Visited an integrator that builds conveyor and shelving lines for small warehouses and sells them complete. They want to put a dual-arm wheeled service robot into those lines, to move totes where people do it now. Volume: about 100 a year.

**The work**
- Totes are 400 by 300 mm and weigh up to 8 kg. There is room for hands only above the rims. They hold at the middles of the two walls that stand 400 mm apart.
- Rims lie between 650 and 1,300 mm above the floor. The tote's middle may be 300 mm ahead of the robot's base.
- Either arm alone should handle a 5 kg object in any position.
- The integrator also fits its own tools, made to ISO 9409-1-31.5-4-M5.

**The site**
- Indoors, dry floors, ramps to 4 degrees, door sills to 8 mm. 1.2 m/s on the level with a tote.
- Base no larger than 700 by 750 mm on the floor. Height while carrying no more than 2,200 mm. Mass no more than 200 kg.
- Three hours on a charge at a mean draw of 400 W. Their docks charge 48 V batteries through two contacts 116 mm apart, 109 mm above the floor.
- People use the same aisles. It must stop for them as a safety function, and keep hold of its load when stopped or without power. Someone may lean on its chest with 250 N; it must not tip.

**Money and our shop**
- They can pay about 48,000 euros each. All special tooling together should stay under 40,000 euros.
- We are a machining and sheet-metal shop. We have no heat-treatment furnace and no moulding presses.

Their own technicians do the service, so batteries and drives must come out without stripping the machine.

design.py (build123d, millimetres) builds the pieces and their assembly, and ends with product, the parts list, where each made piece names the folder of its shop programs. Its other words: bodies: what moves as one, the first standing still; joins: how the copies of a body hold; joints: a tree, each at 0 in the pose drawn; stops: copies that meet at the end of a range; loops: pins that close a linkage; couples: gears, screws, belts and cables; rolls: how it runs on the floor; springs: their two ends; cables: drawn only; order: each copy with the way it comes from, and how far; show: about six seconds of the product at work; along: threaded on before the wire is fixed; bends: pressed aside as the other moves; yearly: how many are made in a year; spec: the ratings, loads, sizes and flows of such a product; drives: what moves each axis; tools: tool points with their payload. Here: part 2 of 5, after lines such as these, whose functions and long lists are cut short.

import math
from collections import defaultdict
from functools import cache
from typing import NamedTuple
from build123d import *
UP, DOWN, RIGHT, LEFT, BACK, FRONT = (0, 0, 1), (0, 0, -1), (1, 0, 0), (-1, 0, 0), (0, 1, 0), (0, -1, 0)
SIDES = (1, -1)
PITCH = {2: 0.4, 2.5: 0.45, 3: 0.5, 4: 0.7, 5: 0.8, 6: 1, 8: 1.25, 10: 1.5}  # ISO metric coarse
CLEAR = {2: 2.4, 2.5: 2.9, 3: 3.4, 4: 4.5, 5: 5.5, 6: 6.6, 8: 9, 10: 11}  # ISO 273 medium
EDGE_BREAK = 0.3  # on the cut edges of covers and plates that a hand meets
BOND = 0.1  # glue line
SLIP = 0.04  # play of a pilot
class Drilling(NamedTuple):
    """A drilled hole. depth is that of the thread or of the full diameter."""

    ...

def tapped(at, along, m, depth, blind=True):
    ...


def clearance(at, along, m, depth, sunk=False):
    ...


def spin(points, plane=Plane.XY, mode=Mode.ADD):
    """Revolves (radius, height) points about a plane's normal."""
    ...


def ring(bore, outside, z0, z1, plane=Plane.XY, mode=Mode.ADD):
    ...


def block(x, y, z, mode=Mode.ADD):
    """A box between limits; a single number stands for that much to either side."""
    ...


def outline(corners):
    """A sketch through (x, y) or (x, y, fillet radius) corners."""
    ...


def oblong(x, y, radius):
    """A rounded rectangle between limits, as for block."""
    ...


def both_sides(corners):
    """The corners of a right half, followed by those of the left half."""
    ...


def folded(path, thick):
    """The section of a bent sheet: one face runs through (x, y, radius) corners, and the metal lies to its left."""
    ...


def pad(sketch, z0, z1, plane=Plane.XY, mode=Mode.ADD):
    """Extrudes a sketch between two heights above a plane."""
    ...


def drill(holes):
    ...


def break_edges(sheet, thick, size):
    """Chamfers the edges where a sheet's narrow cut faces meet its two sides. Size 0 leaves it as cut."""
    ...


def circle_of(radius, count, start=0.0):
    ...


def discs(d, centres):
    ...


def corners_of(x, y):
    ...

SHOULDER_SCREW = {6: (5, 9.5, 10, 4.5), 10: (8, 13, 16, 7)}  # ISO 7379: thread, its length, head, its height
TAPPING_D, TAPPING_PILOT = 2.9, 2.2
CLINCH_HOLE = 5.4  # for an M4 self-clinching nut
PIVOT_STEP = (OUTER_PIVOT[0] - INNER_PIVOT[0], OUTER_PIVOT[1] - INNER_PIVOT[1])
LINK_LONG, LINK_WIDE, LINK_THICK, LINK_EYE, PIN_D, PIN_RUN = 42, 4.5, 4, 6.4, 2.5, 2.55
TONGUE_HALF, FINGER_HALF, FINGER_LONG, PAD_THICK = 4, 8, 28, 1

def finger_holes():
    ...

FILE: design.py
def make_finger():
    eye, (x, z) = LINK_EYE / 2, PIVOT_STEP
    with BuildPart() as finger:
        pad(outline([(-eye, -eye, 3), (x + eye, z - eye - 0.5, 3), (x + eye, z + eye, 2.5), (2.5, eye + 0.6, 2.2), (2.2, 8), (-eye, 8)]), -TONGUE_HALF, TONGUE_HALF, Plane.XZ)
        pad(outline([(-eye, eye + 0.6), (2.5, eye + 0.6), (1.2, FINGER_LONG, 2), (-eye, FINGER_LONG)]), -FINGER_HALF, FINGER_HALF, Plane.XZ)
        drill(finger_holes())
    return finger.part


def make_finger_pad():
    with BuildPart() as grip:
        pad(oblong(FINGER_HALF, (6, FINGER_LONG), 1), -LINK_EYE / 2 - PAD_THICK, -LINK_EYE / 2, Plane.YZ)
    return grip.part


# ---------------------------------------------------------------- base
# Origin: on the floor, under the middle of the base.

BASE_X, BASE_Y, BASE_R = 300, 330, 60
CORNER_X, CORNER_Y = BASE_X - BASE_R, BASE_Y - BASE_R
SHEET, PLATE = 2, 8
STRIP_Z, SKIRT_Z, TOP_THICK, TOP_EDGE_R = (25, 33), (25, 256), 10, 8
STRIP_DEEP = 7  # the contact edge is bonded to the skirt's outer face, which backs all of its height; it gives 4 mm
STRIP_OUTLET, STRIP_LEAD_X, STRIP_LINK_Y = 6, 102, 15  # its leads leave through rubber outlets in notches of the skirt
TOP_Z = SKIRT_Z[1] + TOP_THICK
CHASSIS_Z, LOAD_Z = 128, 311  # undersides
CHASSIS_TOP, LOAD_TOP = CHASSIS_Z + PLATE, LOAD_Z + PLATE
HATCH_X, HATCH_Z, HATCH_FRAME_THICK = 134, (60, 237), 4  # the battery has a second hatch at the rear
HATCH_SCREWS = [(side * (HATCH_X - 8), z) for side in SIDES for z in (HATCH_Z[0] + 8, HATCH_Z[1] - 8)]
PORT, CONTACT_X, CONTACT_Z, CONTACT_HALF = (106, (82, 136), 18), 58, 109, (27, 17)
CONTACT_SCREWS, CONTACT_FLOOR = [(-20, 11), (20, -11)], 5 - BASE_Y
DOCK_SENSOR = both_sides([(15, 92, 2), (15, 119, 3), (0, 134, 6)])
STOP_Z, STOP_LAP, STOP_WALL = (180, 236), 6, 22
STOP_SCREWS = corners_of(25, 17)
PANEL_HOLE = 22.3  # IEC 60947-5-1
LIGHT_Z, LIGHT_LAP, LIGHT_HIGH, LIGHT_PROUD, SLIT_HIGH, SLIT_PROUD = 128, 15, 11, 1.5, 5, -0.5
SCANNER, SCANNER_D, SCANNER_FOOT = (246, -280), 44, 221
SCANNER_SCREWS = [(SCANNER[0] + side * 18, SCANNER[1] + side * 18) for side in SIDES]
SCANNER_PLATE = [(200, -308, 3), (264, -308, 3), (280, -290, 3), (280, -232, 3), (240, -232, 3), (200, -280, 3)]
SCANNER_PLATE_SCREWS = [(210, -292), (262, -242)]
COVER_LAP, COVER_Z = (46, 74), 207
COVER_SCREWS = [seat for z in (COVER_Z + 8, SKIRT_Z[1] - 8) for seat in
                (((CORNER_X - COVER_LAP[0] + 7, -BASE_Y, z), BACK), ((BASE_X, COVER_LAP[1] - CORNER_Y - 7, z), LEFT))]
SPEAKER_AT, SWITCH_Y, SWITCH_Z, SWITCH_DEEP = (137, 203), (86, 192), (95, 138), 22
PLINTH = [(CORNER_X, -232), (CORNER_X, 276, 6), (-196, 276, 6), (-238.5, 233.5)]
SPACER_LONG, DECK_WALL = 60, 3.1  # the deck is formed from 4 mm sheet
DECK_Z, DECK_EDGE_R, LAMP_Z = LOAD_TOP + SPACER_LONG + DECK_WALL, 5, 355
DECK_ROWS = ((LOAD_Z, 298, 316, 540), (331, 297, 315, 538.5), (DECK_Z, 294.5, 271, 478))  # z, half width, half length, x + y on the corner faces
DECK_OPENING = both_sides([(50, -150, 8), (50, -101, 8), (112, -101, 8), (112, 176, 8)])
DECK_SCREWS = [(side * 95, y) for y in (-135, 235) for side in SIDES]
WLAN_AT, WLAN_HALF, WLAN_Z = (215, -205), (13, 25), (DECK_Z - DECK_WALL - 10, DECK_Z - DECK_WALL)  # under the plastic deck, outside all metal covers
POSTS, POST_BAR, PILLARS = corners_of(150, 150), 30, corners_of(228, 170)
CABLE_WAY, WHEEL_HOLE_X, SWITCH_HOLE, LAMP_HOLE = (55, (85, 135), 20), 150, (-233, 125), (0, -250)
WHEEL_D, WHEEL_X, WHEEL_Y, WHEEL_WIDE = 170, 247, -50, 50  # the driven wheels stand under the loaded robot's centre of mass
WHEEL_WINDOW = (WHEEL_WIDE / 2 + 4, (-83, 89), 8)  # in the chassis plate; the wheel moves rearward as it rises
GROMMET_HOLE, GROMMETS = 22, [(WHEEL_HOLE_X, WHEEL_Y), (-WHEEL_HOLE_X, WHEEL_Y), SWITCH_HOLE]
LOAD_WINDOWS = (((22, 228), (-268, -182), 20), ((178, 230), (-160, 150), 15), ((250, 278), (-228, 150), 12))
BALLAST, BALLAST_THICK = both_sides([(275, 176, 10), (275, 232, 10), (215, 292, 10)]), 25  # 11.6 kg ahead of the rear casters offset the torso and its load
BALLAST_BOLTS = [(side * 165, 220) for side in SIDES]
BATTERY_X, BATTERY_Y, BATTERY_Z = 100, (-40, 285), (68, 223)  # it slides out through the rear hatch
TRAY_X, TRAY_Y, TRAY_Z = BATTERY_X + 1 + SHEET, (BATTERY_Y[0], 323), BATTERY_Z[0] - SHEET
BATTERY_SCREWS, BATTERY_EAR = [(side * (BATTERY_X + 9), 175) for side in SIDES], 15
HOOP_Y = (BATTERY_Y[0] + 40, BATTERY_Y[1] - SHEET)  # rear faces of the two hoops that hold it down
BATTERY_SOCKET, BAY_Y = (BATTERY_Y[1] + 15, 190), -292  # y and z; the front edge of the chassis
AXLE_Z, HUB_BOLTS = WHEEL_D / 2, circle_of(21, 4, 45)
# The base stands on its four casters: the rear pair is fast to the chassis, and the front pair is on an axle that rocks between two rubber springs.
# Each driven wheel has a swing arm, which a locking gas spring presses on to the floor with 360 N whatever the floor and the load
SWING_X, SWING_THICK, SWING_PIVOT, SWING_PIN = 190, 30, (140, 55), 12
SWING_RANGE, CLEVIS_CHEEK, CLEVIS_WEB = (-4.5, 4.5), 14.8, 24  # 15 mm each way; the foot and the crest of a 5 degree ramp ask 11
CLEVIS_BOLTS = corners_of(17, 14)
STRUT_Y, STRUT_Z, STRUT_PIN, STRUT_EYE, STRUT_PLAY = 10, (100, 295), 10, 10, 0.2  # the gas spring's two eyes; it uses 21 of its 30 mm
STRUT_X = SWING_X - (SWING_THICK + STRUT_EYE + STRUT_PLAY) / 2
STRUT_D, STRUT_ROD, STRUT_TUBE_Z, STRUT_HEAD_Z = 22, 10, (120, 225), (251, 281)
ANCHOR_THICK, ANCHOR_BOLTS = 25, (-16, 16)
ANCHOR_X = STRUT_X - (STRUT_EYE + STRUT_PLAY + ANCHOR_THICK) / 2
CASTER_Y, CASTER_HALF, CASTER_BOLTS, CASTER_D, CASTER_TRAIL, CASTER_TOP = 270, (40, 30), corners_of(30, 21), 75, 15, 103  # as far out as they can swivel
BEAM_Y, BEAM_RANGE = CASTER_HALF[1] - SWING_THICK / 2 - CASTER_Y, (-2, 2)  # the front axle follows 13 mm of twist in the floor
RUBBER_X, RUBBER_D, RUBBER_HIGH, RUBBER_STUD, RUBBER_SQUEEZE = 100, 30, 15, 12, 0.3
RUBBER_SEAT = CHASSIS_Z + RUBBER_SQUEEZE - RUBBER_HIGH
BASE_UNITS = [(name, size, Pos(x, y, CHASSIS_TOP)) for name, size, x, y in (
    ("Wheel driver", (150, 80, 31), 0, -90), ("Contactor", (60, 40, 45), -75, -215), ("Contactor", (60, 40, 45), -75, -160),
    ("Base controller", (110, 70, 40), 50, -180), ("Fuse block", (50, 30, 25), -60, -255), ("Safety relay", (100, 45, 45), 60, -255),
    ("Precharge relay", (50, 30, 25), -212, -148), ("Brake resistor", (70, 40, 20), 235, 75))]  # behind the front hatch


def base_plan(inset_by=0.0):
    return oblong(BASE_X - inset_by, BASE_Y - inset_by, BASE_R - inset_by)


def corner_block(sx, sy, laps, z, mode):
    """All of one corner of the base, and so far along its two walls."""
    block((sx * (CORNER_X - laps[0]), sx * (BASE_X + 9)), (sy * (CORNER_Y - laps[1]), sy * (BASE_Y + 9)), z, mode)


def skirt_path(way):
    return [(way * BASE_X, 0), (way * BASE_X, way * BASE_Y, BASE_R), (-way * BASE_X, way * BASE_Y, BASE_R), (-way * BASE_X, 0)]


def strip_outlets(play=0.0):
    half = STRIP_OUTLET / 2 + play
    ends = [Pos(0, STRIP_LINK_Y) * oblong((side * (BASE_X - STRIP_OUTLET), side * (BASE_X + 2)), half, 1) for side in SIDES]
    return Pos(-STRIP_LEAD_X, 0) * oblong(half, (BASE_Y - STRIP_OUTLET, BASE_Y + 2), 1) + ends


def make_skirt(way, edge=EDGE_BREAK):
    """The front (way -1) or rear half. Each has a corner for a stop button and one for a scanner."""
    with BuildPart() as skirt:
        pad(folded(skirt_path(way), SHEET), *SKIRT_Z)
        corner_block(way, way, (STOP_LAP, STOP_LAP), STOP_Z, Mode.SUBTRACT)
        corner_block(-way, way, COVER_LAP, (COVER_Z, TOP_Z), Mode.SUBTRACT)
        for side, high in ((way, LIGHT_HIGH), (-way, SLIT_HIGH)):
            corner_block(side, way, (LIGHT_LAP, LIGHT_LAP), (LIGHT_Z - high / 2, LIGHT_Z + high / 2), Mode.SUBTRACT)
        pad(oblong(HATCH_X + 1, (HATCH_Z[0] - 1, HATCH_Z[1] + 1), 3), -BASE_Y, BASE_Y, Plane.XZ, Mode.SUBTRACT)
        pad(Rot(0, 0, 180 * (way < 0)) * strip_outlets(0.5), 0, STRIP_Z[1] - 0.5, mode=Mode.SUBTRACT)
        if way > 0:
            grille = [(SPEAKER_AT[0] + y, SPEAKER_AT[1] + z) for k in range(5) for y, z in circle_of(10.5 * k, max(6 * k, 1))]
            pad(discs(5, grille) + oblong(SWITCH_Y, SWITCH_Z, 3), -BASE_X, -CORNER_X, Plane.YZ, Mode.SUBTRACT)
        break_edges(skirt, SHEET, edge)
    return skirt.part


def make_edge_strip():
    x, y, radius = (size + STRIP_DEEP for size in (BASE_X, BASE_Y, BASE_R))
    with BuildPart() as strip:
        pad(folded(both_sides([(x, 0), (x, y, radius)]), STRIP_DEEP), *STRIP_Z)
        pad(strip_outlets(), STRIP_Z[0] + 1, STRIP_Z[1] - 1)
    return strip.part


def beam_bolts():
    return [(x, BEAM_Y + y, CHASSIS_TOP) for y, x in CLEVIS_BOLTS]


def chassis_plate_holes():
    threads = [*((side * SWING_X + u, CASTER_Y + v, 8) for side in SIDES for u, v in CASTER_BOLTS), *((x, y, 5) for x, y in PILLARS)]
    return [*(tapped((x, y, CHASSIS_TOP), DOWN, m, PLATE, blind=False) for x, y, m in threads), *ear_holes(BASE_UNITS, PLATE),
            *(clearance(at, DOWN, 6, PLATE, sunk=True) for at in beam_bolts())]


def make_chassis_plate():
    with BuildPart() as plate:
        with BuildSketch(Plane.XY.offset(CHASSIS_Z)):
            add(outline(octagon(BASE_X - SHEET, BASE_Y - SHEET, 528)))
            cuts = [oblong(TRAY_X, (TRAY_Y[0] - 3, 400), 2), oblong(HATCH_X + 14, (TRAY_Y[1], 400), 2), oblong(HATCH_X + 14, (-400, BAY_Y), 2),
                    oblong((-400, SWITCH_DEEP + 21 - BASE_X), (70, 200), 3),
                    *(Pos(side * WHEEL_X, WHEEL_Y) * oblong(*WHEEL_WINDOW) for side in SIDES),
                    *(Pos(side * STRUT_X, STRUT_Y) * oblong(STRUT_D / 2 + 3, 23, 4) for side in SIDES), discs(CLEAR[8], POSTS), discs(GROMMET_HOLE, GROMMETS),
                    discs(CLEAR[6], [(side * SWING_X + x, SWING_PIVOT[0] + y) for side in SIDES for x, y in CLEVIS_BOLTS])]
            for cut in cuts:
                add(cut, mode=Mode.SUBTRACT)
        extrude(amount=PLATE)
        drill(chassis_plate_holes())
    return plate.part


def make_grommet():
    with BuildPart() as grommet:
        ring(GROMMET_HOLE - 4, GROMMET_HOLE, CHASSIS_Z, CHASSIS_TOP)
        ring(GROMMET_HOLE - 4, GROMMET_HOLE + 4, CHASSIS_TOP, CHASSIS_TOP + 2)
    return grommet.part


def make_edge_trim():
    """Lines the cable way through the load plate and the column's foot."""
    way = oblong(*CABLE_WAY)
    with BuildPart() as trim:
        pad(way, LOAD_Z, SPINE_FOOT)
        pad(offset(way, 3, mode=Mode.PRIVATE), SPINE_FOOT, SPINE_FOOT + 1.5)
        pad(offset(way, -1.5, mode=Mode.PRIVATE), LOAD_Z, SPINE_FOOT + 1.5, mode=Mode.SUBTRACT)
    return trim.part


TRAY_PATH = [(-TRAY_X, CHASSIS_TOP + 8), (-TRAY_X, TRAY_Z, 2 * SHEET), (TRAY_X, TRAY_Z, 2 * SHEET), (TRAY_X, CHASSIS_TOP + 8)]


def make_battery_tray(edge=EDGE_BREAK):
    with BuildPart() as tray:
        pad(folded(TRAY_PATH, SHEET), -TRAY_Y[1], -TRAY_Y[0], Plane.XZ)
        break_edges(tray, SHEET, edge)
    return tray.part


def battery_hoop_holes():
    return [tapped((x, 0, z), FRONT, 5, PLATE, blind=False) for x, z in BATTERY_SCREWS]


def make_battery_hoop():
    """Spans the battery; the rear one is its end stop and takes the screws of its two ears."""
    inside, outside, top = TRAY_X + 0.5, TRAY_X + 16, BATTERY_Z[1] + 1
    half = [(0, top), (inside, top, 2), (inside, CHASSIS_TOP), (outside, CHASSIS_TOP), (outside, top + 10, 8), (0, top + 10)]
    with BuildPart() as hoop:
        pad(outline(half), 0, PLATE, Plane.XZ)
        mirror(about=Plane.YZ)
        drill(battery_hoop_holes())
    return hoop.part


def make_battery():
    """Its ears, its bow handle and its sockets face the hatch."""
    face, (y, z) = BATTERY_Y[1], BATTERY_SOCKET
    with BuildPart() as battery:
        pad(oblong(BATTERY_X, BATTERY_Z, 5), -face, -BATTERY_Y[0], Plane.XZ)
        pad(Pos(0, BATTERY_SCREWS[0][1]) * oblong(BATTERY_X + BATTERY_EAR, 20, 3) - discs(CLEAR[6], BATTERY_SCREWS), -face, SHEET - face, Plane.XZ)
        pad(oblong(60, (face - 20, face + 36), 14) - oblong(52, (face - 12, face + 28), 6), 115, 127)
        block(80, (face, y + 10), (z - 25, z))
    return battery.part


def hatch_frame_holes():
    return [tapped((x, SHEET - BASE_Y, z), BACK, 4, HATCH_FRAME_THICK, blind=False) for x, z in HATCH_SCREWS]


def make_hatch_frame():
    with BuildPart() as frame:
        rim = oblong(HATCH_X + 12, (HATCH_Z[0] - 12, HATCH_Z[1] + 12), 5) - oblong(BATTERY_X + BATTERY_EAR + 2, (HATCH_Z[0] + 5, HATCH_Z[1] - 8), 3)
        pad(rim, BASE_Y - SHEET - HATCH_FRAME_THICK, BASE_Y - SHEET, Plane.XZ)
        drill(hatch_frame_holes())
    return frame.part


def make_hatch(port, edge=EDGE_BREAK):
    with BuildPart() as hatch:
        pad(oblong(HATCH_X, HATCH_Z, 2) - discs(CLEAR[4], HATCH_SCREWS), BASE_Y - SHEET, BASE_Y, Plane.XZ)
        if port:
            pad(oblong(*PORT), BASE_Y - SHEET, BASE_Y, Plane.XZ, Mode.SUBTRACT)
        break_edges(hatch, SHEET, edge)
    return hatch.part


def make_charging_bezel():
    """Insulates the two charging plates, and holds the docking sensor between them."""
    half, (low, high), radius = PORT
    with BuildPart() as bezel:
        pad(oblong(half - 0.8, (low + 0.8, high - 0.8), radius - 0.8), BASE_Y - SHEET, BASE_Y + 0.5, Plane.XZ)
        pad(oblong(half + 6, (low - 6, high + 6), radius + 6), BASE_Y - 14, BASE_Y - SHEET, Plane.XZ)
        pad(offset(outline(DOCK_SENSOR), 2 * BOND, mode=Mode.PRIVATE), BASE_Y - 14, BASE_Y + 1, Plane.XZ, Mode.SUBTRACT)
        for x in (CONTACT_X, -CONTACT_X):
            pad(Pos(x, CONTACT_Z) * oblong(CONTACT_HALF[0] + 6, CONTACT_HALF[1] + 2, 4), -CONTACT_FLOOR, BASE_Y + 1, Plane.XZ, Mode.SUBTRACT)
            drill([Drilling((x, CONTACT_FLOOR, CONTACT_Z), BACK, 10, 9),
                   *(Drilling((x + u, CONTACT_FLOOR, CONTACT_Z + v), BACK, TAPPING_PILOT, 9) for u, v in CONTACT_SCREWS)])
    return bezel.part


def make_charging_plate():
    with BuildPart() as contact:
        pad(oblong(*CONTACT_HALF, 3) - discs(CLEAR[3], CONTACT_SCREWS), 0, SHEET, Plane.XZ)
    return contact.part


def make_docking_sensor():
    with BuildPart() as sensor:
        pad(outline(DOCK_SENSOR), BASE_Y - 14, BASE_Y, Plane.XZ)
        block(19, (14 - BASE_Y, 17 - BASE_Y), (88, 137))
    return sensor.part


STOP_PLANE = Plane((-CORNER_X, -CORNER_Y, sum(STOP_Z) / 2), x_dir=(1, -1, 0), z_dir=(-1, -1, 0)).offset(STOP_WALL)


def make_stop_pod():
    """The recess behind a corner's window, bonded to the skirt."""
    high = (STOP_Z[1] - STOP_Z[0]) / 2
    with BuildPart() as pod:
        pad(oblong(54, high + 6, 3), -8, 60, STOP_PLANE)
        pad(base_plan(SHEET + BOND), *SKIRT_Z, mode=Mode.INTERSECT)
        pad(oblong(45, high, 2), 0, 60, STOP_PLANE, Mode.SUBTRACT)
        pad(discs(36, [(0, 0)]) + discs(TAPPING_PILOT, STOP_SCREWS), -8, 0, STOP_PLANE, Mode.SUBTRACT)
    return pod.part


def make_stop_plate():
    with BuildPart() as plate:
        pad(oblong(32, 24, 3) - discs(PANEL_HOLE, [(0, 0)]) - discs(CLEAR[3], STOP_SCREWS), 0, SHEET)
    return plate.part


def make_stop_button():
    with BuildPart() as button:
        spin([(0, -34), (11, -34), (11, 0), (14.5, 0), (14.5, 8), (12, 9), (12, 15), (19, 19), (19, 27), (16, 31), (0, 33)])
    return button.part


def make_status_lamp():
    with BuildPart() as lamp:
        spin([(0, -18), (11, -18), (11, 0), (13, 0), (13, 1.5), (10, 3.5), (0, 5)])
    return lamp.part


def make_panel_nut():
    with BuildPart() as nut:
        with BuildSketch():
            RegularPolygon(13.5, 6, major_radius=False)
            Circle(11, mode=Mode.SUBTRACT)
        extrude(amount=-4)
    return nut.part


def make_corner_lens(side, high, proud):
    """A light guide in a slit round a corner, with two ears that are bonded behind the skirt."""
    z, across = (LIGHT_Z - (high - 1) / 2, LIGHT_Z + (high - 1) / 2), (LIGHT_LAP - 0.4 + BASE_R - SHEET) / math.sqrt(2)
    with BuildPart() as lens:
        pad(base_plan(-proud) - base_plan(SHEET + 1), *z)
        pad(oblong(across, BASE_R + 5, 1), *SKIRT_Z, Plane((side * CORNER_X, -CORNER_Y), x_dir=(1, side, 0)), Mode.INTERSECT)
        pad(base_plan(SHEET + BOND) - base_plan(SHEET + 5), *z)
        corner_block(side, -1, (LIGHT_LAP + 10, LIGHT_LAP + 10), SKIRT_Z, Mode.INTERSECT)
    return lens.part


def make_led_strip(side):
    with BuildPart() as strip:
        pad(base_plan(SHEET + 5.05) - base_plan(SHEET + 7), LIGHT_Z - 2, LIGHT_Z + 2)
        corner_block(side, -1, (10, 10), SKIRT_Z, Mode.INTERSECT)
    return strip.part


def make_loudspeaker():
    with BuildPart() as speaker:
        spin([(0, 12), (12, 12), (45, 1), (45, 0), (49, 0), (49, 3), (20, 16), (20, 28), (0, 28)])
    return speaker.part


def make_scanner_mount():
    """Bonded into a corner of the skirt: a frame that the scanner goes into from below, and a backing for its cover."""
    with BuildPart() as mount:
        pad(base_plan(SHEET + BOND), COVER_Z - 12, SKIRT_Z[1] - 0.5)
        pad(base_plan(SHEET + 8), SCANNER_FOOT + 8, SKIRT_Z[1], mode=Mode.SUBTRACT)
        pad(base_plan(SHEET + 8), 0, SCANNER_FOOT, mode=Mode.SUBTRACT)
        pad(Pos(*SCANNER) * oblong(26, 26, 5), *SKIRT_Z, mode=Mode.SUBTRACT)
        corner_block(1, -1, (COVER_LAP[0] + 12, COVER_LAP[1] + 9), SKIRT_Z, Mode.INTERSECT)
        pad(outline([(170, -300), (270, -170), (170, -170)]), *SKIRT_Z, mode=Mode.SUBTRACT)
        drill([*(Drilling((x, y, SCANNER_FOOT), UP, TAPPING_PILOT, 8) for x, y in SCANNER_PLATE_SCREWS),
               *(Drilling(at, way, TAPPING_PILOT, 11) for at, way in COVER_SCREWS)])
    return mount.part


def make_scanner_plate():
    with BuildPart() as plate:
        pad(outline(SCANNER_PLATE) - discs(CLEAR[3], SCANNER_SCREWS + SCANNER_PLATE_SCREWS), SCANNER_FOOT - SHEET, SCANNER_FOOT)
    return plate.part


SCANNER_COVER_PATH = [(CORNER_X - COVER_LAP[0] + 0.8, -BASE_Y), (BASE_X, -BASE_Y, BASE_R), (BASE_X, COVER_LAP[1] - CORNER_Y - 0.8)]


def make_scanner_cover():
    with BuildPart() as cover:
        pad(folded(SCANNER_COVER_PATH, SHEET), COVER_Z + 0.8, SKIRT_Z[1] - 0.3)
        drill([clearance(at, way, 3, SHEET) for at, way in COVER_SCREWS])
    return cover.part


def scanner_holes():
    return [tapped((x, y, SCANNER_FOOT), UP, 3, 6, blind=False) for x, y in SCANNER_SCREWS]


def make_scanner():
    r = SCANNER_D / 2
    with BuildPart() as scanner:
        pad(Pos(*SCANNER) * oblong(25, 25, 5), SCANNER_FOOT, SKIRT_Z[1] - 2)
        spin([(0, 0), (r, 0), (r, 20), (r - 2, 22), (r - 3, 49), (r - 5, 52), (0, 52)], Plane((*SCANNER, SKIRT_Z[1] - 2)))
        drill(scanner_holes())
    return scanner.part


SWITCH_PLANE = Plane((SWITCH_DEEP - BASE_X, sum(SWITCH_Y) / 2 - 14, SWITCH_Z[0] + 15), x_dir=BACK, z_dir=LEFT)


def make_switch_pod():
    """The recess in the side, with a grip ledge over the main switch."""
    (y0, y1), (z0, z1) = SWITCH_Y, SWITCH_Z
    with BuildPart() as pod:
        pad(oblong((y0 - 6, y1 + 6), (z0 - 6, z1 + 6), 5), SHEET - BASE_X, SWITCH_DEEP + 3 - BASE_X, Plane.YZ)
        pad(oblong(SWITCH_Y, SWITCH_Z, 3), -BASE_X, SWITCH_DEEP - BASE_X, Plane.YZ, Mode.SUBTRACT)
        block((5 - BASE_X, SWITCH_DEEP - BASE_X), SWITCH_Y, (z1 - 14, z1 - 10))
        ring(0, PANEL_HOLE, -3, 0, SWITCH_PLANE, Mode.SUBTRACT)
    return pod.part


def scanner_places():
    return [(side * SCANNER[0], side * SCANNER[1]) for side in SIDES]


def base_top_holes():
    return [Drilling((x, y, TOP_Z), DOWN, 6.5, TOP_THICK) for x, y in PILLARS]


def make_base_top():
    with BuildPart() as top:
        pad(base_plan(), SKIRT_Z[1], TOP_Z)
        fillet(top.edges().group_by(Axis.Z)[-1], TOP_EDGE_R)
        pad(oblong(185, 245, 30) + discs(SCANNER_D + 3, scanner_places()), SKIRT_Z[1], TOP_Z, mode=Mode.SUBTRACT)
        drill(base_top_holes())
    return top.part


def frame_post_holes():
    return [tapped((0, 0, CHASSIS_TOP), UP, 8, 17), tapped((0, 0, LOAD_Z), DOWN, 8, 17)]


def make_frame_post():
    with BuildPart() as post:
        ring(0, POST_BAR, CHASSIS_TOP, LOAD_Z)
        drill(frame_post_holes())
    return post.part


def make_plinth():
    with BuildPart() as plinth:
        pad(folded(PLINTH, SHEET), TOP_Z + 0.5, LOAD_Z)
    return plinth.part


def octagon(x, y, corner):
    return both_sides([(corner - y, -y), (x, x - corner), (x, corner - x), (corner - y, y)])


def anchor_bolts():
    return [(side * ANCHOR_X, STRUT_Y + y) for side in SIDES for y in ANCHOR_BOLTS]


def load_plate_holes():
    return [tapped((x, y, LOAD_TOP), DOWN, m, PLATE, blind=False) for points, m in ((FOOT_BOLTS + BALLAST_BOLTS, 8), (DECK_SCREWS, 5)) for x, y in points]


def make_load_plate(edge=EDGE_BREAK):
    _, x, y, corner = DECK_ROWS[0]
    with BuildPart() as plate:
        rim = outline([(*c, 8) for c in octagon(x - 5, y - 5, corner - 7)])
        pad(rim - oblong(*CABLE_WAY) - discs(CLEAR[8], POSTS) - discs(CLEAR[6], anchor_bolts()) - discs(22, [LAMP_HOLE]), LOAD_Z, LOAD_TOP)
        for (x0, x1), y, radius in LOAD_WINDOWS:
            pad(oblong((x0, x1), y, radius) + oblong((-x0, -x1), y, radius), LOAD_Z, LOAD_TOP, mode=Mode.SUBTRACT)
        break_edges(plate, PLATE, edge)
        drill(load_plate_holes())
    return plate.part


def counterweight_holes():
    return [clearance((x, y, BALLAST_THICK), DOWN, 8, BALLAST_THICK) for x, y in BALLAST_BOLTS]


def make_counterweight():
    with BuildPart() as weight:
        pad(outline(BALLAST) - discs(24, DECK_SCREWS[2:]), 0, BALLAST_THICK)
        drill(counterweight_holes())
    return weight.part


def deck_body(wall=0.0, below=0.0):
    """The deck's facets, or with a wall the room under them."""
    rims = [[Vector(x, y, row[0]) for x, y in octagon(*row[1:])] for row in DECK_ROWS]
    with BuildPart() as body:
        block(BASE_X + 9, BASE_Y, (LOAD_Z - 30, DECK_Z - wall))
        for level, (low, high) in enumerate(zip(rims, rims[1:])):
            for k in (k for k in range(8) if level or k % 4 != 2):  # the two sides are one facet each
                inward = (high[k] - low[k]).cross(low[k] - low[k - 1])
                split(bisect_by=Plane(low[k], z_dir=inward).offset(wall))
        fillet([edge for edge in body.edges() if edge.center().Z > LOAD_Z - 29], DECK_EDGE_R + 1 - wall)
        split(bisect_by=Plane.XY.offset(LOAD_Z - below))
    return body.part

def lamp_plane():
    (z0, _, y0, _), (z1, _, y1, _) = DECK_ROWS[1:]
    return Plane((0, (y0 - y1) * (LAMP_Z - z0) / (z1 - z0) - y0, LAMP_Z), x_dir=RIGHT, z_dir=(0, z0 - z1, y0 - y1))


def deck_holes():
    lamp = lamp_plane()
    return [Drilling(tuple(lamp.origin), tuple(-lamp.z_dir), PANEL_HOLE, DECK_WALL + 0.5), *(Drilling((x, y, DECK_Z), DOWN, 6.5, DECK_WALL + 0.5) for x, y in DECK_SCREWS)]


def make_deck():
    with BuildPart() as deck:
        add(deck_body())
        add(deck_body(DECK_WALL, 1), mode=Mode.SUBTRACT)
        pad(outline(DECK_OPENING), LOAD_Z, DECK_Z, mode=Mode.SUBTRACT)
        drill(deck_holes())
    return deck.part


def make_wlan_module():
    with BuildPart() as module:
        pad(oblong(*WLAN_HALF, 3), *WLAN_Z)
    return module.part


# Running gear. The swing arm, its clevis, its gas spring and the hub servo lie about x = 0.

AXLE = Plane((0, 0, 0), x_dir=BACK, z_dir=RIGHT)


def swing_arm_holes():
    face = SWING_THICK / 2
    return [*(clearance((face, WHEEL_Y + y, AXLE_Z + z), LEFT, 6, SWING_THICK) for y, z in HUB_BOLTS), Drilling((face, WHEEL_Y, AXLE_Z), LEFT, 20, SWING_THICK, ream=True),
            Drilling((face, *SWING_PIVOT), LEFT, SWING_PIN + 4, SWING_THICK, ream=True), tapped((face, STRUT_Y, STRUT_Z[0]), LEFT, 8, SWING_THICK, blind=False)]


def swing_stop(y, angle):
    """The arm's corner that meets the chassis plate at y when the arm has rocked so far."""
    corner = Vector(SWING_PIVOT) + (Vector(y, CHASSIS_Z) - Vector(SWING_PIVOT)).rotate(Axis.Z, -angle)
    return corner.X, corner.Y


def make_swing_arm():
    (y, z), (nose, heel) = SWING_PIVOT, SWING_RANGE
    below = [(WHEEL_Y - 34, AXLE_Z - 32, 20), (y + 24, z - 18, 20)]
    above = [(*swing_stop(y + 68, heel), 3), (*swing_stop(y + 44, heel), 6), (y + 32, z + 33, 9), (y - 38, z + 33, 9),
             (STRUT_Y + 20, STRUT_Z[0] + 13, 16), (*swing_stop(WHEEL_Y - 12, nose), 20), (*swing_stop(WHEEL_Y - 29, nose), 3)]
    with BuildPart() as arm:
        pad(outline(below + above), -SWING_THICK / 2, SWING_THICK / 2, Plane.YZ)
        drill(swing_arm_holes())
    return arm.part


def strut_eye(z, root):
    eye = discs(18, [(0, z)]) + oblong(6, (z, root), 1) - discs(STRUT_PIN + 0.05, [(0, z)])
    pad(eye, -STRUT_EYE / 2, STRUT_EYE / 2, Plane.YZ)


def make_gas_spring_tube():
    low, high = STRUT_TUBE_Z
    with BuildPart() as tube:
        ring(0, STRUT_D, low, high)
        ring(0, STRUT_ROD + 0.05, high - 75, high, mode=Mode.SUBTRACT)
        strut_eye(STRUT_Z[0], low + 2)
    return tube.part


def make_gas_spring_rod():
    """Its head holds the solenoid that opens the piston's valve."""
    low, high = STRUT_HEAD_Z
    with BuildPart() as rod:
        ring(0, STRUT_ROD, STRUT_TUBE_Z[1] - 60, low)
        pad(oblong(STRUT_D / 2, 20, 3), low, high)
        strut_eye(STRUT_Z[1], high - 2)
    return rod.part


def spring_anchor_holes():
    return [tapped((ANCHOR_THICK / 2, 0, STRUT_Z[1]), LEFT, 8, ANCHOR_THICK, blind=False), *(tapped((0, y, LOAD_Z), DOWN, 6, 15) for y in ANCHOR_BOLTS)]


def make_spring_anchor():
    with BuildPart() as anchor:
        pad(oblong(25, (STRUT_HEAD_Z[1] + 2, LOAD_Z), 2), -ANCHOR_THICK / 2, ANCHOR_THICK / 2, Plane.YZ)
        drill(spring_anchor_holes())
    return anchor.part


def beam_top():
    """The height of the front axle's tips, which meet the chassis plate at the ends of its range."""
    rock = math.radians(BEAM_RANGE[1])
    return round(SWING_PIVOT[1] + (CHASSIS_Z - SWING_PIVOT[1] - (SWING_X + CASTER_HALF[0]) * math.sin(rock)) / math.cos(rock), 1)


def front_axle_holes():
    return [Drilling((0, BEAM_Y + SWING_THICK / 2, SWING_PIVOT[1]), FRONT, SWING_PIN + 4, SWING_THICK, ream=True),
            *(tapped((side * SWING_X + u, v - CASTER_Y, beam_top()), DOWN, 8, beam_top() - CASTER_TOP, blind=False) for side in SIDES for u, v in CASTER_BOLTS),
            *(tapped((side * RUBBER_X, BEAM_Y, RUBBER_SEAT), DOWN, 8, RUBBER_STUD + 2) for side in SIDES)]


def make_front_axle(edge=EDGE_BREAK):
    z, root, tip, rear = SWING_PIVOT[1], SWING_X - CASTER_HALF[0], SWING_X + CASTER_HALF[0], CASTER_Y - CASTER_HALF[1]
    half = [(22, z - 18, 20), (root - 32, CASTER_TOP - 24, 30), (root - 6, CASTER_TOP, 11), (tip, CASTER_TOP), (tip, beam_top()), (RUBBER_X + 33, beam_top(), 5),
            (RUBBER_X + 21, RUBBER_SEAT, 11), (RUBBER_X - 25, RUBBER_SEAT, 11), (34, z + 33, 11)]
    with BuildPart() as axle:
        pad(outline(both_sides(half)), rear, CASTER_Y + CASTER_HALF[1], Plane.XZ)
        block(root, (-BASE_Y, -rear - SWING_THICK), (0, CHASSIS_Z), Mode.SUBTRACT)
        if edge:
            pads, beam, back = axle.faces().filter_by(Plane.XZ).group_by(Axis.Y)
            chamfer([*pads.edges(), *back.edges(), *(rim for rim in beam.edges() if abs(rim.center().X) < root - 0.1)], edge)
        drill(front_axle_holes())
    return axle.part


def make_rubber_spring():
    with BuildPart() as rubber:
        ring(0, RUBBER_D, 0, RUBBER_HIGH)
        ring(0, 8, -RUBBER_STUD, 0)
    return rubber.part


def caster_pad_holes():
    return [clearance((x, y, CHASSIS_Z), DOWN, 8, CHASSIS_Z - CASTER_TOP) for x, y in CASTER_BOLTS]


def make_caster_pad():
    with BuildPart() as seat:
        pad(oblong(CASTER_HALF[0] + 1, CASTER_HALF[1] + 2, 11), CASTER_TOP, CHASSIS_Z)
        drill(caster_pad_holes())
    return seat.part


def clevis_holes():
    half = SWING_THICK / 2 + 0.2 + CLEVIS_CHEEK
    return [Drilling((half, 0, SWING_PIVOT[1]), LEFT, SWING_PIN - 0.03, 2 * half, ream=True), *(tapped((x, y, CHASSIS_Z), DOWN, 6, 16) for x, y in CLEVIS_BOLTS)]


def make_clevis():
    gap, end = SWING_THICK / 2 + 0.2, SWING_PIVOT[1] - 15
    with BuildPart() as clevis:
        pad(outline(both_sides([(gap + CLEVIS_CHEEK, CHASSIS_Z), (gap + CLEVIS_CHEEK, end, 2), (gap, end, 1), (gap, CHASSIS_Z - CLEVIS_WEB, 8.5)])), -22, 22, Plane.XZ)
        drill(clevis_holes())
    return clevis.part


def hub_stator_holes():
    return [tapped((SWING_THICK / 2, y, z), RIGHT, 6, 12, blind=False) for y, z in HUB_BOLTS]


def make_hub_stator():
    with BuildPart() as stator:
        ring(0, 20 - SLIP, 0, SWING_THICK / 2, AXLE)
        ring(0, 56, SWING_THICK / 2, WHEEL_X - SWING_X + 18, AXLE)
        drill(hub_stator_holes())
    return stator.part


def make_drive_wheel():
    middle, half, r = WHEEL_X - SWING_X, WHEEL_WIDE / 2, WHEEL_D / 2
    with BuildPart() as wheel:
        spin([(28.05, -half), (r - 5, -half), (r, 5 - half), (r, half - 5), (r - 5, half), (0, half), (0, 18.1), (28.05, 18.1)], AXLE.offset(middle))
    return wheel.part


def make_caster_plate():
    with BuildPart() as plate:
        pad(oblong(*CASTER_HALF, 8) - discs(CLEAR[8], CASTER_BOLTS), CASTER_TOP - 4, CASTER_TOP)
        ring(0, 30, CASTER_TOP - 16, CASTER_TOP - 4)
    return plate.part


def make_caster_fork():
    axle = (CASTER_TRAIL, CASTER_D / 2)
    with BuildPart() as fork:
        ring(0, 55, CASTER_TOP - 20, CASTER_TOP - 4.1)
        ring(0, 30.1, CASTER_TOP - 16.1, CASTER_TOP, mode=Mode.SUBTRACT)
        for x in (16.1, -19.1):
            pad(outline([(-19, CASTER_TOP - 19), (19, CASTER_TOP - 19), (axle[0] + 14, axle[1] - 11, 8), (axle[0] - 8, axle[1] - 11, 8)]), x, x + 3, Plane.YZ)
        pad(discs(12, [axle]), -21, 21, Plane.YZ)
    return fork.part


def make_caster_wheel():
    r = CASTER_D / 2
    with BuildPart() as wheel:
        spin([(6.05, -16), (r - 4, -16), (r, -11), (r, 11), (r - 4, 16), (6.05, 16)], Plane((0, CASTER_TRAIL, r), z_dir=RIGHT))
    return wheel.part


# ---------------------------------------------------------------- column and lift, drawn with the lift at its top

COLUMN_X, COLUMN_Y, COLUMN_R, COLUMN_TOP, CAP_PLATE = 165, (-165, 60), (40, 20), 1812, 3
SEAM_X, RETURN_X = 40, 126
STRIP_GRIP, STRIP_LIP, STRIP_PLAY, STRIP_BACK, STRIP_PORT = 6, 1.6, 0.3, -153, (0, -159)  # the hollow strip between the seams
BRIDGE_Y, BRIDGE_Z, BRIDGE_HIGH = (COLUMN_Y[0] + SHEET, STRIP_BACK + STRIP_PLAY), (400, 505, 1735), 60  # clear of the carriage's travel
BRIDGE_PATH = both_sides([(-75, BRIDGE_Y[0]), (-50, BRIDGE_Y[0], 2 * SHEET), (-40, BRIDGE_Y[1], SHEET)])
SLOT_X, SLOT_WIDE, SLOT_Z = 85, 16, (576, 1710)
COVER_FOOT = DECK_Z + 0.5
CABINET_TOP, CABINET_FRONT = 1020, (-97, -74)
CABINET_PATH = [(266, COVER_FOOT), (266, 412, 24), (196, 620, 300), (172, 862, 120), (COLUMN_Y[1] + 2 * SHEET, 960, 60), (COLUMN_Y[1] + 2 * SHEET, CABINET_TOP)]
CLEAT_PATH = [(220, DECK_Z), (264, DECK_Z, 2 * SHEET), (264, DECK_Z + 26)]
COVER_CLEAT_Y = COLUMN_Y[0] + SHEET + 0.5
COVER_CLEAT_PATH = [(COVER_CLEAT_Y, DECK_Z + 14), (COVER_CLEAT_Y, DECK_Z, 2 * SHEET), (-122, DECK_Z)]
CLEAT_SCREWS = [(side * 60, DECK_Z + 16) for side in SIDES]
PANEL_SPACERS = [(side * 55, z) for z in (CABINET_TOP - 12, 1780) for side in SIDES]
PANEL_SCREWS = [(side * (RETURN_X + 8), z) for z in (1050, 1420, 1790) for side in SIDES]
RESET_X, RELEASE_X, BUTTON_Z = -85, (-40, 0, 40, 80), 1100  # on the rear panel, away from torso and arms: reset; free wheels, lift, right arm, left arm
LIFT_STROKE, SCREW_LEAD = 900, 10
FOOT_THICK, FOOT_BOLTS = 12, [(side * x, y) for x, y in ((96, -82), (60, 30), (68, 155)) for side in SIDES]
SPINE_X, SPINE_Y, SPINE_WALL, SPINE_FACE, SPINE_FOOT = 83, (-80, 0), 6, 8, LOAD_TOP + FOOT_THICK
SPINE_PORTS = [(side * (SPINE_X - 9), y) for side in SIDES for y in (SPINE_Y[0] + 10, SPINE_Y[1] - 9)]
GUSSET_THICK, GUSSET_BOLTS, GUSSET_FEET = 10, [(-40, SPINE_FOOT + z) for z in (30, 110, 190)], (60, 140)
RAIL_X, RAIL_Z, RAIL_WIDE, RAIL_HIGH = 56, (560, 1740), 20, 17.5  # size 20 profile rail
BED_X, BED_DEEP = RAIL_X + RAIL_WIDE / 2, 2  # rails and screw supports stand on one milled bed, each rail against a shoulder
RAIL_SCREWS = [RAIL_Z[0] + 20 + 60 * k for k in range(20)]
BLOCK_TOP, BLOCK_Z, BLOCK_SCREWS = SPINE_Y[0] - 30, (1520, 1680), corners_of(16, 18)
CARRIAGE_X, CARRIAGE_Y, CARRIAGE_Z = 95, (-150, -138), (1480, 1720)
BRACKET_THICK, BRACKET_Z, BRACKET_BOLTS, BRACKET_END = 12, (1510, 1685), (1520, 1570, 1677), -210  # it stops 25 mm or more short of the slot's ends
SCREW_Y, SCREW_D, JOURNAL_D, SCREW_Z = -114, 20, 15, (572, 1735)
NUT_Z, NUT_D, NUT_BLOCK_LONG = 1630, 36, 50
NUT_BOLTS = circle_of(23.5, 4, 45)  # four of the six holes of a DIN 69051 flange
NUT_BLOCK_BOLTS = [(side * 24, NUT_Z + z) for side in SIDES for z in (27, 42)]
# The nut only pushes: the nut block rests on its flange, and two springs between them bear 160 N of the torso's weight. Whatever the torso
# comes down on lifts it off the flange with what is left; the nut runs on alone, and its switch stops the lift within 11 mm
NUT_FLANGE, NUT_PIN, NUT_OVERRUN = 10, 6, 15
NUT_SPRINGS, NUT_SPRING_D, NUT_SPRING_WIRE, NUT_SPRING_COILS = [(side * 24, SCREW_Y + 2) for side in SIDES], 9, 1.3, 22
NUT_SPRING_FREE, NUT_SPRING_FITTED = 66, 38
NUT_BLOCK_BACK, NUT_SWITCH_SCREWS = SCREW_Y + 24, [(side * 24, NUT_Z + 25) for side in SIDES]
DRIVE_Z, MOTOR_LONG = 485, 140
COUPLING_SCREWS = [(11, SCREW_Y - 5, DRIVE_Z + z) for z in (22, 42)]
MOTOR_BOLTS = circle_of(35, 4, 45)  # 60 mm servo flange with a 50 mm pilot
SUPPORT_BOLTS = [(side * 37, z) for z in (DRIVE_Z + 15, SCREW_Z[0] - 15, SCREW_Z[1] + 10) for side in SIDES]
STOP_THICK, STOP_TAIL, BUFFER_Y, BUFFER_LONG = 20, 13, -123, 20
STOP_BLOCKS = [Pos(side * RAIL_X, 0, z) * Rot(0, turn, 0) for side in SIDES for z, turn in zip(RAIL_Z, (0, 180))]
LIMIT_Z = (CARRIAGE_Z[0] - LIFT_STROKE + 10, CARRIAGE_Z[1] - 10)
LIMIT_SCREWS = (-52, -36)
CHAIN_X, CHAIN_SEATS, CHAIN_Y, CHAIN_Z = 104, (RAIL_X + 22, SPINE_X), (-122, -26), (1560, 1120)  # moving end, fixed end
CHAIN_WIDE, CHAIN_HIGH, CHAIN_ROOM = 35, 15, 28
TROUGH_PATH, TROUGH_Z = [(125, -135), (125, SPINE_Y[1] + SHEET, 2 * SHEET), (67, SPINE_Y[1] + SHEET)], (580, 1110)
TROUGH_SCREWS = [(SPINE_PORTS[0][0], z) for z in (TROUGH_Z[0] + 15, sum(TROUGH_Z) / 2, TROUGH_Z[1] - 15)]
CABINET_UNITS = [(name, size, Pos(0, SPINE_Y[1], z) * Rot(-90, 0, 0)) for name, size, z in (
    ("Converter 24 V", (110, 100, 45), 440), ("Lift driver", (110, 70, 34), 540), ("Converter 12 V", (100, 60, 32), 620),
    ("Computer", (110, 110, 60), 720), ("Ethernet switch", (100, 60, 28), 820), ("Brake release unit", (110, 60, 45), 895))]
ARM_CONTACTORS = [("Arm contactor", (36, 30, 40), Pos(x, SPINE_Y[1], 362) * Rot(-90, 0, 0)) for x in (-29, 29)]


def spine_section():
    """A hollow extrusion with a screw port in each corner."""
    (front, rear), x = SPINE_Y, SPINE_X - SPINE_WALL
    hollow = [(x - 10, front + SPINE_FACE, 2), (x - 10, front + 18, 5), (x, front + 18, 2), (x, rear - 17, 2), (x - 10, rear - 17, 5), (x - 10, rear - SPINE_WALL, 2)]
    return oblong(SPINE_X, (front - BED_DEEP, rear), 1) - outline(both_sides(hollow)) - discs(8 - PITCH[8], SPINE_PORTS)


def stop_bolt_places():
    return [(place * Pos(0, 0, z - STOP_THICK)).position for place in STOP_BLOCKS for z in (-10, -24)]


def spine_bed_holes():
    spots = [*((side * RAIL_X, z) for side in SIDES for z in RAIL_SCREWS), *SUPPORT_BOLTS, *((p.X, p.Z) for p in stop_bolt_places())]
    return [tapped((x, SPINE_Y[0], z), BACK, 5, SPINE_FACE, blind=False) for x, z in spots]


def spine_holes():
    flanks = [*((side, y, z, 6) for side in SIDES for y, z in GUSSET_BOLTS), *((-1, y, z, 4) for y in LIMIT_SCREWS for z in LIMIT_Z),
              *((1, CHAIN_Y[1], CHAIN_Z[1] + z, 4) for z in (20, 32))]
    return [*(tapped((side * SPINE_X, y, z), (-side, 0, 0), m, SPINE_WALL, blind=False) for side, y, z, m in flanks),
            *(tapped((x, SPINE_Y[1], z), FRONT, m, SPINE_WALL, blind=False) for spots, m in ((PANEL_SPACERS, 5), (TROUGH_SCREWS, 4)) for x, z in spots),
            *ear_holes(CABINET_UNITS + ARM_CONTACTORS, SPINE_WALL),
            *(tapped((x, y, z), way, 8, 24, blind=False) for x, y in SPINE_PORTS for z, way in ((SPINE_FOOT, UP), (COLUMN_TOP, DOWN)))]


def make_spine():
    with BuildPart() as spine:
        pad(spine_section(), SPINE_FOOT, COLUMN_TOP)
        block(BED_X, (SPINE_Y[0] - BED_DEEP, SPINE_Y[0]), (SPINE_FOOT, COLUMN_TOP), Mode.SUBTRACT)
        drill(spine_bed_holes() + spine_holes())
    return spine.part


def gusset_feet():
    return [(side * (SPINE_X + GUSSET_THICK / 2), y) for side in SIDES for y in GUSSET_FEET]


def column_foot_holes():
    return [*(clearance((x, y, LOAD_TOP), UP, 8, FOOT_THICK) for x, y in FOOT_BOLTS),
            *(clearance((x, y, LOAD_TOP), UP, m, FOOT_THICK, sunk=True) for points, m in ((SPINE_PORTS, 8), (gusset_feet(), 5)) for x, y in points)]


def make_column_foot():
    with BuildPart() as foot:
        pad(oblong(108, (-96, 170), 8), LOAD_TOP, SPINE_FOOT)
        pad(oblong(*CABLE_WAY), LOAD_TOP, SPINE_FOOT, mode=Mode.SUBTRACT)
        drill(column_foot_holes())
    return foot.part


def gusset_holes():
    return [*(clearance((GUSSET_THICK / 2, y, z), LEFT, 6, GUSSET_THICK) for y, z in GUSSET_BOLTS), *(tapped((0, y, SPINE_FOOT), UP, 5, 15) for y in GUSSET_FEET)]


def make_gusset():
    with BuildPart() as gusset:
        pad(outline([(-58, SPINE_FOOT), (160, SPINE_FOOT), (160, SPINE_FOOT + 26, 8), (-10, SPINE_FOOT + 210, 8), (-58, SPINE_FOOT + 210, 8)]),
            -GUSSET_THICK / 2, GUSSET_THICK / 2, Plane.YZ)
        drill(gusset_holes())
    return gusset.part


def rail_section(play=0.0):
    half, face = RAIL_WIDE / 2 + play, SPINE_Y[0]
    return outline(both_sides([(half, face), (half, face - 6), (half - 2.5, face - 8.5), (half - 2.5, face - 10.5), (half, face - 13), (half, face - RAIL_HIGH - play)]))


def make_rail():
    with BuildPart() as rail:
        pad(rail_section(), *RAIL_Z)
        pad(discs(6, [(0, z) for z in RAIL_SCREWS]), -SPINE_Y[0], 9 - SPINE_Y[0], Plane.XZ, Mode.SUBTRACT)
        pad(discs(9.5, [(0, z) for z in RAIL_SCREWS]), 9 - SPINE_Y[0], RAIL_HIGH - SPINE_Y[0], Plane.XZ, Mode.SUBTRACT)
    return rail.part


def rail_block_holes():
    return [tapped((x, BLOCK_TOP, z), BACK, 5, 6.5, blind=False) for x, z in BLOCK_SCREWS]


def make_rail_block():
    with BuildPart() as runner:
        block(22, (BLOCK_TOP, SPINE_Y[0] - 4.6), 38.5)
        block(21, (BLOCK_TOP + 1, SPINE_Y[0] - 4.6), (38.5, 52))  # oil cassette
        pad(rail_section(0.03), -39, 53, mode=Mode.SUBTRACT)
        drill(rail_block_holes())
    return runner.part


def block_screws(x):
    return [(x + u, z + v) for z in BLOCK_Z for u, v in BLOCK_SCREWS]


def carriage_bar_holes():
    return [*(clearance((x, CARRIAGE_Y[1], z), BACK, 5, BLOCK_TOP - CARRIAGE_Y[1]) for x, z in block_screws(0)),
            *(tapped((CHAIN_SEATS[0] - RAIL_X, CHAIN_Y[0], CHAIN_Z[0] + z), LEFT, 4, 8) for z in (20, 32))]


def make_carriage_bar():
    with BuildPart() as bar:
        pad(oblong(22, CARRIAGE_Z, 2), -BLOCK_TOP, -CARRIAGE_Y[1], Plane.XZ)
        drill(carriage_bar_holes())
    return bar.part


def carriage_plate_holes():
    y, thick = CARRIAGE_Y[0], CARRIAGE_Y[1] - CARRIAGE_Y[0]
    return [*(clearance((x, y, z), BACK, 5, thick) for side in SIDES for x, z in block_screws(side * RAIL_X)),
            *(clearance((side * SLOT_X, y, z), BACK, 6, thick) for side in SIDES for z in BRACKET_BOLTS),
            *(clearance((x, y, z), BACK, 6, thick, sunk=True) for x, z in NUT_BLOCK_BOLTS)]


def make_carriage_plate():
    with BuildPart() as plate:
        pad(outline(both_sides([(CARRIAGE_X, CARRIAGE_Z[0], 3), (CARRIAGE_X, BRACKET_Z[1], 3), (78, BRACKET_Z[1], 6.5), (78, CARRIAGE_Z[1], 3)])),
            -CARRIAGE_Y[1], -CARRIAGE_Y[0], Plane.XZ)
        drill(carriage_plate_holes())
    return plate.part


def make_glider():
    """A front strip that is pushed in rides on this, and never on the carriage's screws."""
    with BuildPart() as glider:
        block(15, (STRIP_BACK + 1, CARRIAGE_Y[0]), CARRIAGE_Z)
        chamfer(glider.faces().sort_by(Axis.Y)[0].edges().filter_by(Axis.X), 1.5)
    return glider.part


def slot_bracket_holes():
    return [tapped((0, y, z), way, 6, 15) for y, way in ((CARRIAGE_Y[0], FRONT), (BRACKET_END, BACK)) for z in BRACKET_BOLTS]


def make_slot_bracket():
    with BuildPart() as bracket:
        block(BRACKET_THICK / 2, (BRACKET_END, CARRIAGE_Y[0]), BRACKET_Z)
        drill(slot_bracket_holes())
    return bracket.part


SCREW_AXIS = Plane((0, SCREW_Y, 0))


def nut_block_holes():
    return [*(tapped((x, SCREW_Y + y, NUT_Z), UP, SHOULDER_SCREW[NUT_PIN][0], 12) for x, y in NUT_BOLTS),
            *(tapped((x, CARRIAGE_Y[1], z), BACK, 6, 15) for x, z in NUT_BLOCK_BOLTS), *(tapped((x, NUT_BLOCK_BACK, z), FRONT, 3, 8) for x, z in NUT_SWITCH_SCREWS)]


def make_nut_block():
    with BuildPart() as housing:
        pad(oblong(31, (CARRIAGE_Y[1], NUT_BLOCK_BACK), 2), NUT_Z, NUT_Z + NUT_BLOCK_LONG)
        ring(0, NUT_D + 0.2, NUT_Z, NUT_Z + NUT_BLOCK_LONG, SCREW_AXIS, Mode.SUBTRACT)
        pad(discs(NUT_SPRING_D + 0.5, NUT_SPRINGS), NUT_Z, NUT_Z + NUT_SPRING_FITTED, mode=Mode.SUBTRACT)
        drill(nut_block_holes())
    return housing.part


def make_nut_switch():
    """Senses the flat of the nut's flange across 2 mm, and lets go when that has sunk 2 mm."""
    z = NUT_SWITCH_SCREWS[0][1]
    with BuildPart() as switch:
        block(29, (NUT_BLOCK_BACK, NUT_BLOCK_BACK + 2), (z - 5, z + 5))
        block(12, (NUT_BLOCK_BACK, NUT_BLOCK_BACK + 8), (NUT_Z - 5, z + 5))
        drill([clearance((x, NUT_BLOCK_BACK, z), BACK, 3, 2) for x, z in NUT_SWITCH_SCREWS])
    return switch.part


def make_ball_nut():
    with BuildPart() as nut:
        ring(SCREW_D + 0.1, 58, NUT_Z - NUT_FLANGE, NUT_Z, SCREW_AXIS)
        block(30, (SCREW_Y - 22, SCREW_Y + 22), (0, NUT_Z), Mode.INTERSECT)
        ring(SCREW_D + 0.1, NUT_D, NUT_Z - 35, NUT_Z + 45, SCREW_AXIS)  # with its oil cassette below the flange
        drill([clearance((x, SCREW_Y + y, NUT_Z), DOWN, NUT_PIN, NUT_FLANGE) for x, y in NUT_BOLTS])
    return nut.part


def make_ball_screw():
    low, high = SCREW_Z
    with BuildPart() as screw:
        ring(0, SCREW_D, low, high, SCREW_AXIS)
        ring(0, JOURNAL_D, low - 34, high + 16, SCREW_AXIS)
        ring(0, 12, low - 52, low, SCREW_AXIS)
    return screw.part


def drive_bracket_holes():
    return [tapped((x, SCREW_Y + y, DRIVE_Z), UP, 5, 10, blind=False) for x, y in MOTOR_BOLTS]


def support_block(z0, z1, bolts):
    """The body of a bought screw support, with ears on the spine's face."""
    block(31, (SCREW_Y - 31, SPINE_Y[0]), (z0, z1))
    block(43, (SPINE_Y[0] - 9, SPINE_Y[0]), (z0, z1))
    drill([clearance((x, SPINE_Y[0], z), FRONT, 5, 9) for x, z in bolts])


def make_drive_bracket():
    top = SCREW_Z[0]
    with BuildPart() as bracket:
        support_block(DRIVE_Z, top, SUPPORT_BOLTS[:4])
        spin([(0, DRIVE_Z), (25.02, DRIVE_Z), (25.02, top - 24), (12.05, top - 24), (12.05, top - 20), (14.05, top - 20), (14.05, top - 4), (12.05, top - 4),
              (12.05, top), (0, top)], SCREW_AXIS, Mode.SUBTRACT)
        block(17, (SCREW_Y - 32, SCREW_Y), (DRIVE_Z + 12, top - 24), Mode.SUBTRACT)
        drill(drive_bracket_holes())
    return bracket.part


def make_fixed_bearing_race():
    top = SCREW_Z[0]
    with BuildPart() as race:
        ring(JOURNAL_D, 24, top - 25, top, SCREW_AXIS)
        ring(JOURNAL_D, 28, top - 19.95, top - 4.05, SCREW_AXIS)
    return race.part


def make_top_support():
    with BuildPart() as support:
        support_block(SCREW_Z[1], SCREW_Z[1] + 20, SUPPORT_BOLTS[4:])
        ring(0, 22.1, SCREW_Z[1], SCREW_Z[1] + 20, SCREW_AXIS, Mode.SUBTRACT)
    return support.part


def make_floating_bearing_race():
    with BuildPart() as race:
        ring(JOURNAL_D, 22, SCREW_Z[1], SCREW_Z[1] + 15, SCREW_AXIS)
    return race.part


def coupling_holes():
    return [tapped((x, SCREW_Y + 0.5, z), BACK, 3, 8, blind=False) for x, _, z in COUPLING_SCREWS]


def make_coupling():
    with BuildPart() as coupling:
        ring(14, 32, DRIVE_Z + 14, DRIVE_Z + 32, SCREW_AXIS)
        ring(12, 32, DRIVE_Z + 32, DRIVE_Z + 50, SCREW_AXIS)
        for x, y, z in COUPLING_SCREWS:
            block((0, 17), (SCREW_Y - 0.5, SCREW_Y + 0.5), (z - 8.5, z + 8.5), Mode.SUBTRACT)
            drill([clearance((x, y, z), BACK, 3, 5), Drilling((x, y - 12, z), BACK, 6, 12)])
        drill(coupling_holes())
    return coupling.part


def make_lift_motor():
    with BuildPart() as motor:
        pad(oblong(30, 30, 3) - discs(CLEAR[5], MOTOR_BOLTS), DRIVE_Z - 8, DRIVE_Z, SCREW_AXIS)
        pad(outline(octagon(30, 30, 42)), DRIVE_Z - MOTOR_LONG, DRIVE_Z - 8, SCREW_AXIS)
        ring(0, 50, DRIVE_Z, DRIVE_Z + 3, SCREW_AXIS)
        ring(0, 14.1, DRIVE_Z - 60, DRIVE_Z + 3, SCREW_AXIS, Mode.SUBTRACT)
    return motor.part


def stop_block_holes():
    return [tapped((0, BUFFER_Y, 0), DOWN, 6, 12), *(clearance((0, SPINE_Y[0], z - STOP_THICK), FRONT, 5, STOP_TAIL) for z in (-10, -24))]


def make_stop_block():
    face = SPINE_Y[0]
    with BuildPart() as stop:
        pad(outline([(face, 0), (BUFFER_Y - 11, 0, 2), (BUFFER_Y - 11, -STOP_THICK, 2), (face - STOP_TAIL, -STOP_THICK, 4.5),
                     (face - STOP_TAIL, -STOP_THICK - 32, 2), (face, -STOP_THICK - 32)]), -10, 10, Plane.YZ)
        drill(stop_block_holes())
    return stop.part


def make_buffer():
    with BuildPart() as buffer:
        spin([(0, -10), (3, -10), (3, 0), (10, 0), (9, BUFFER_LONG), (0, BUFFER_LONG)], Plane((0, BUFFER_Y, 0)))
    return buffer.part


def make_limit_switch():
    with BuildPart() as switch:
        block((-SPINE_X - 2, -SPINE_X), (-100, -28), 9)
        block((-SPINE_X - 14, -RAIL_X - 24), (-129, -95), 9)  # senses the carriage across 2 mm
        drill([clearance((-SPINE_X, y, 0), LEFT, 4, 2) for y in LIMIT_SCREWS])
    return switch.part


def make_chain_end(reach):
    """The drag chain's end link, so far out from the face that it is screwed to."""
    with BuildPart() as end:
        block((0, 2), 6, (0, 38))
        block((0, reach + CHAIN_WIDE / 2), CHAIN_HIGH / 2, (0, 12))
        block((reach - CHAIN_ROOM / 2, reach + CHAIN_ROOM / 2), 5, (0, 12), Mode.SUBTRACT)
        drill([clearance((0, 0, z), RIGHT, 4, 2) for z in (20, 32)])
    return end.part


def make_chain_trough():
    """With the spine's flank it guides the hanging chain."""
    with BuildPart() as trough:
        pad(folded(TROUGH_PATH, SHEET), *TROUGH_Z)
        drill([clearance((x, SPINE_Y[1], z), BACK, 4, SHEET) for x, z in TROUGH_SCREWS])
    return trough.part


def column_cover_path(side):
    (front, rear), x = COLUMN_Y, side * COLUMN_X
    return [(side * (SEAM_X - STRIP_GRIP), front), (x, front, COLUMN_R[0]), (x, rear, COLUMN_R[1]), (side * RETURN_X, rear)][::side]


def make_column_cover(side, edge=EDGE_BREAK):
    with BuildPart() as cover:
        pad(folded(column_cover_path(side), SHEET), COVER_FOOT, COLUMN_TOP)
        pad(Pos(side * SLOT_X, 0) * oblong(SLOT_WIDE / 2, SLOT_Z, 1), -COLUMN_Y[0] - SHEET, -COLUMN_Y[0], Plane.XZ, Mode.SUBTRACT)
        break_edges(cover, SHEET, edge)
        drill([Drilling((x, COLUMN_Y[1], z), FRONT, CLINCH_HOLE, SHEET) for x, z in PANEL_SCREWS if x * side > 0])
    return cover.part


def make_cover_bridge():
    """Joins the two covers behind the front strip."""
    with BuildPart() as bridge:
        pad(folded(BRIDGE_PATH, SHEET), 0, BRIDGE_HIGH)
    return bridge.part


def front_strip_section():
    web, front, rear = SEAM_X - STRIP_GRIP - 0.5, COLUMN_Y[0] - STRIP_PLAY, COLUMN_Y[0] + SHEET + STRIP_PLAY
    rim = [(SEAM_X, front - STRIP_LIP, 0.6), (SEAM_X, front, 0.6), (web, front, 0.4), (web, rear, 0.4), (SEAM_X + STRIP_GRIP, rear, 0.6),
           (SEAM_X + STRIP_GRIP, rear + STRIP_LIP, 0.6), (web, rear + STRIP_LIP, 0.6), (web, STRIP_BACK, 1)]
    hollows = [oblong((side * 4, side * (web - SHEET)), (front - STRIP_LIP + SHEET, STRIP_BACK - SHEET), 1) for side in SIDES]
    return outline(both_sides(rim)) - hollows - discs(4 - PITCH[4], [STRIP_PORT])


def front_strip_holes():
    return [tapped((*STRIP_PORT, COLUMN_TOP), DOWN, 4, 12, blind=False)]


def make_front_strip():
    """Stiffens the covers between their slots."""
    with BuildPart() as strip:
        pad(front_strip_section(), COVER_FOOT, COLUMN_TOP)
        drill(front_strip_holes())
    return strip.part


def make_slot_brush():
    """Two rows of bristles close a slot; they part round the bracket and the cables."""
    inside = COLUMN_Y[0] + SHEET
    with BuildPart() as brush:
        block(20, (inside, inside + 1.5), (SLOT_Z[0] - 8, SLOT_Z[1] + 8))
        block(BRACKET_THICK / 2 + 0.2, 200, (BRACKET_Z[0] - 0.5, BRACKET_Z[1] + 22), Mode.SUBTRACT)  # parted bristles
    return brush.part


def make_rear_panel(edge=EDGE_BREAK):
    with BuildPart() as panel:
        sheet = oblong(RETURN_X + 17, (CABINET_TOP - 25, COLUMN_TOP), 2) - discs(CLEAR[5], PANEL_SPACERS) - discs(CLEAR[5], PANEL_SCREWS)
        pad(sheet - discs(PANEL_HOLE, [(x, BUTTON_Z) for x in (RESET_X, *RELEASE_X)]), -COLUMN_Y[1] - SHEET, -COLUMN_Y[1], Plane.XZ)
        break_edges(panel, SHEET, edge)
    return panel.part


def make_column_cap(edge=EDGE_BREAK):
    rim = both_sides([(COLUMN_X, COLUMN_Y[0], COLUMN_R[0]), (COLUMN_X, COLUMN_Y[1], COLUMN_R[1])])
    with BuildPart() as cap:
        pad(outline(rim) - discs(CLEAR[8], SPINE_PORTS) - discs(CLEAR[4], [STRIP_PORT]), COLUMN_TOP, COLUMN_TOP + CAP_PLATE)
        break_edges(cap, CAP_PLATE, edge)
    return cap.part
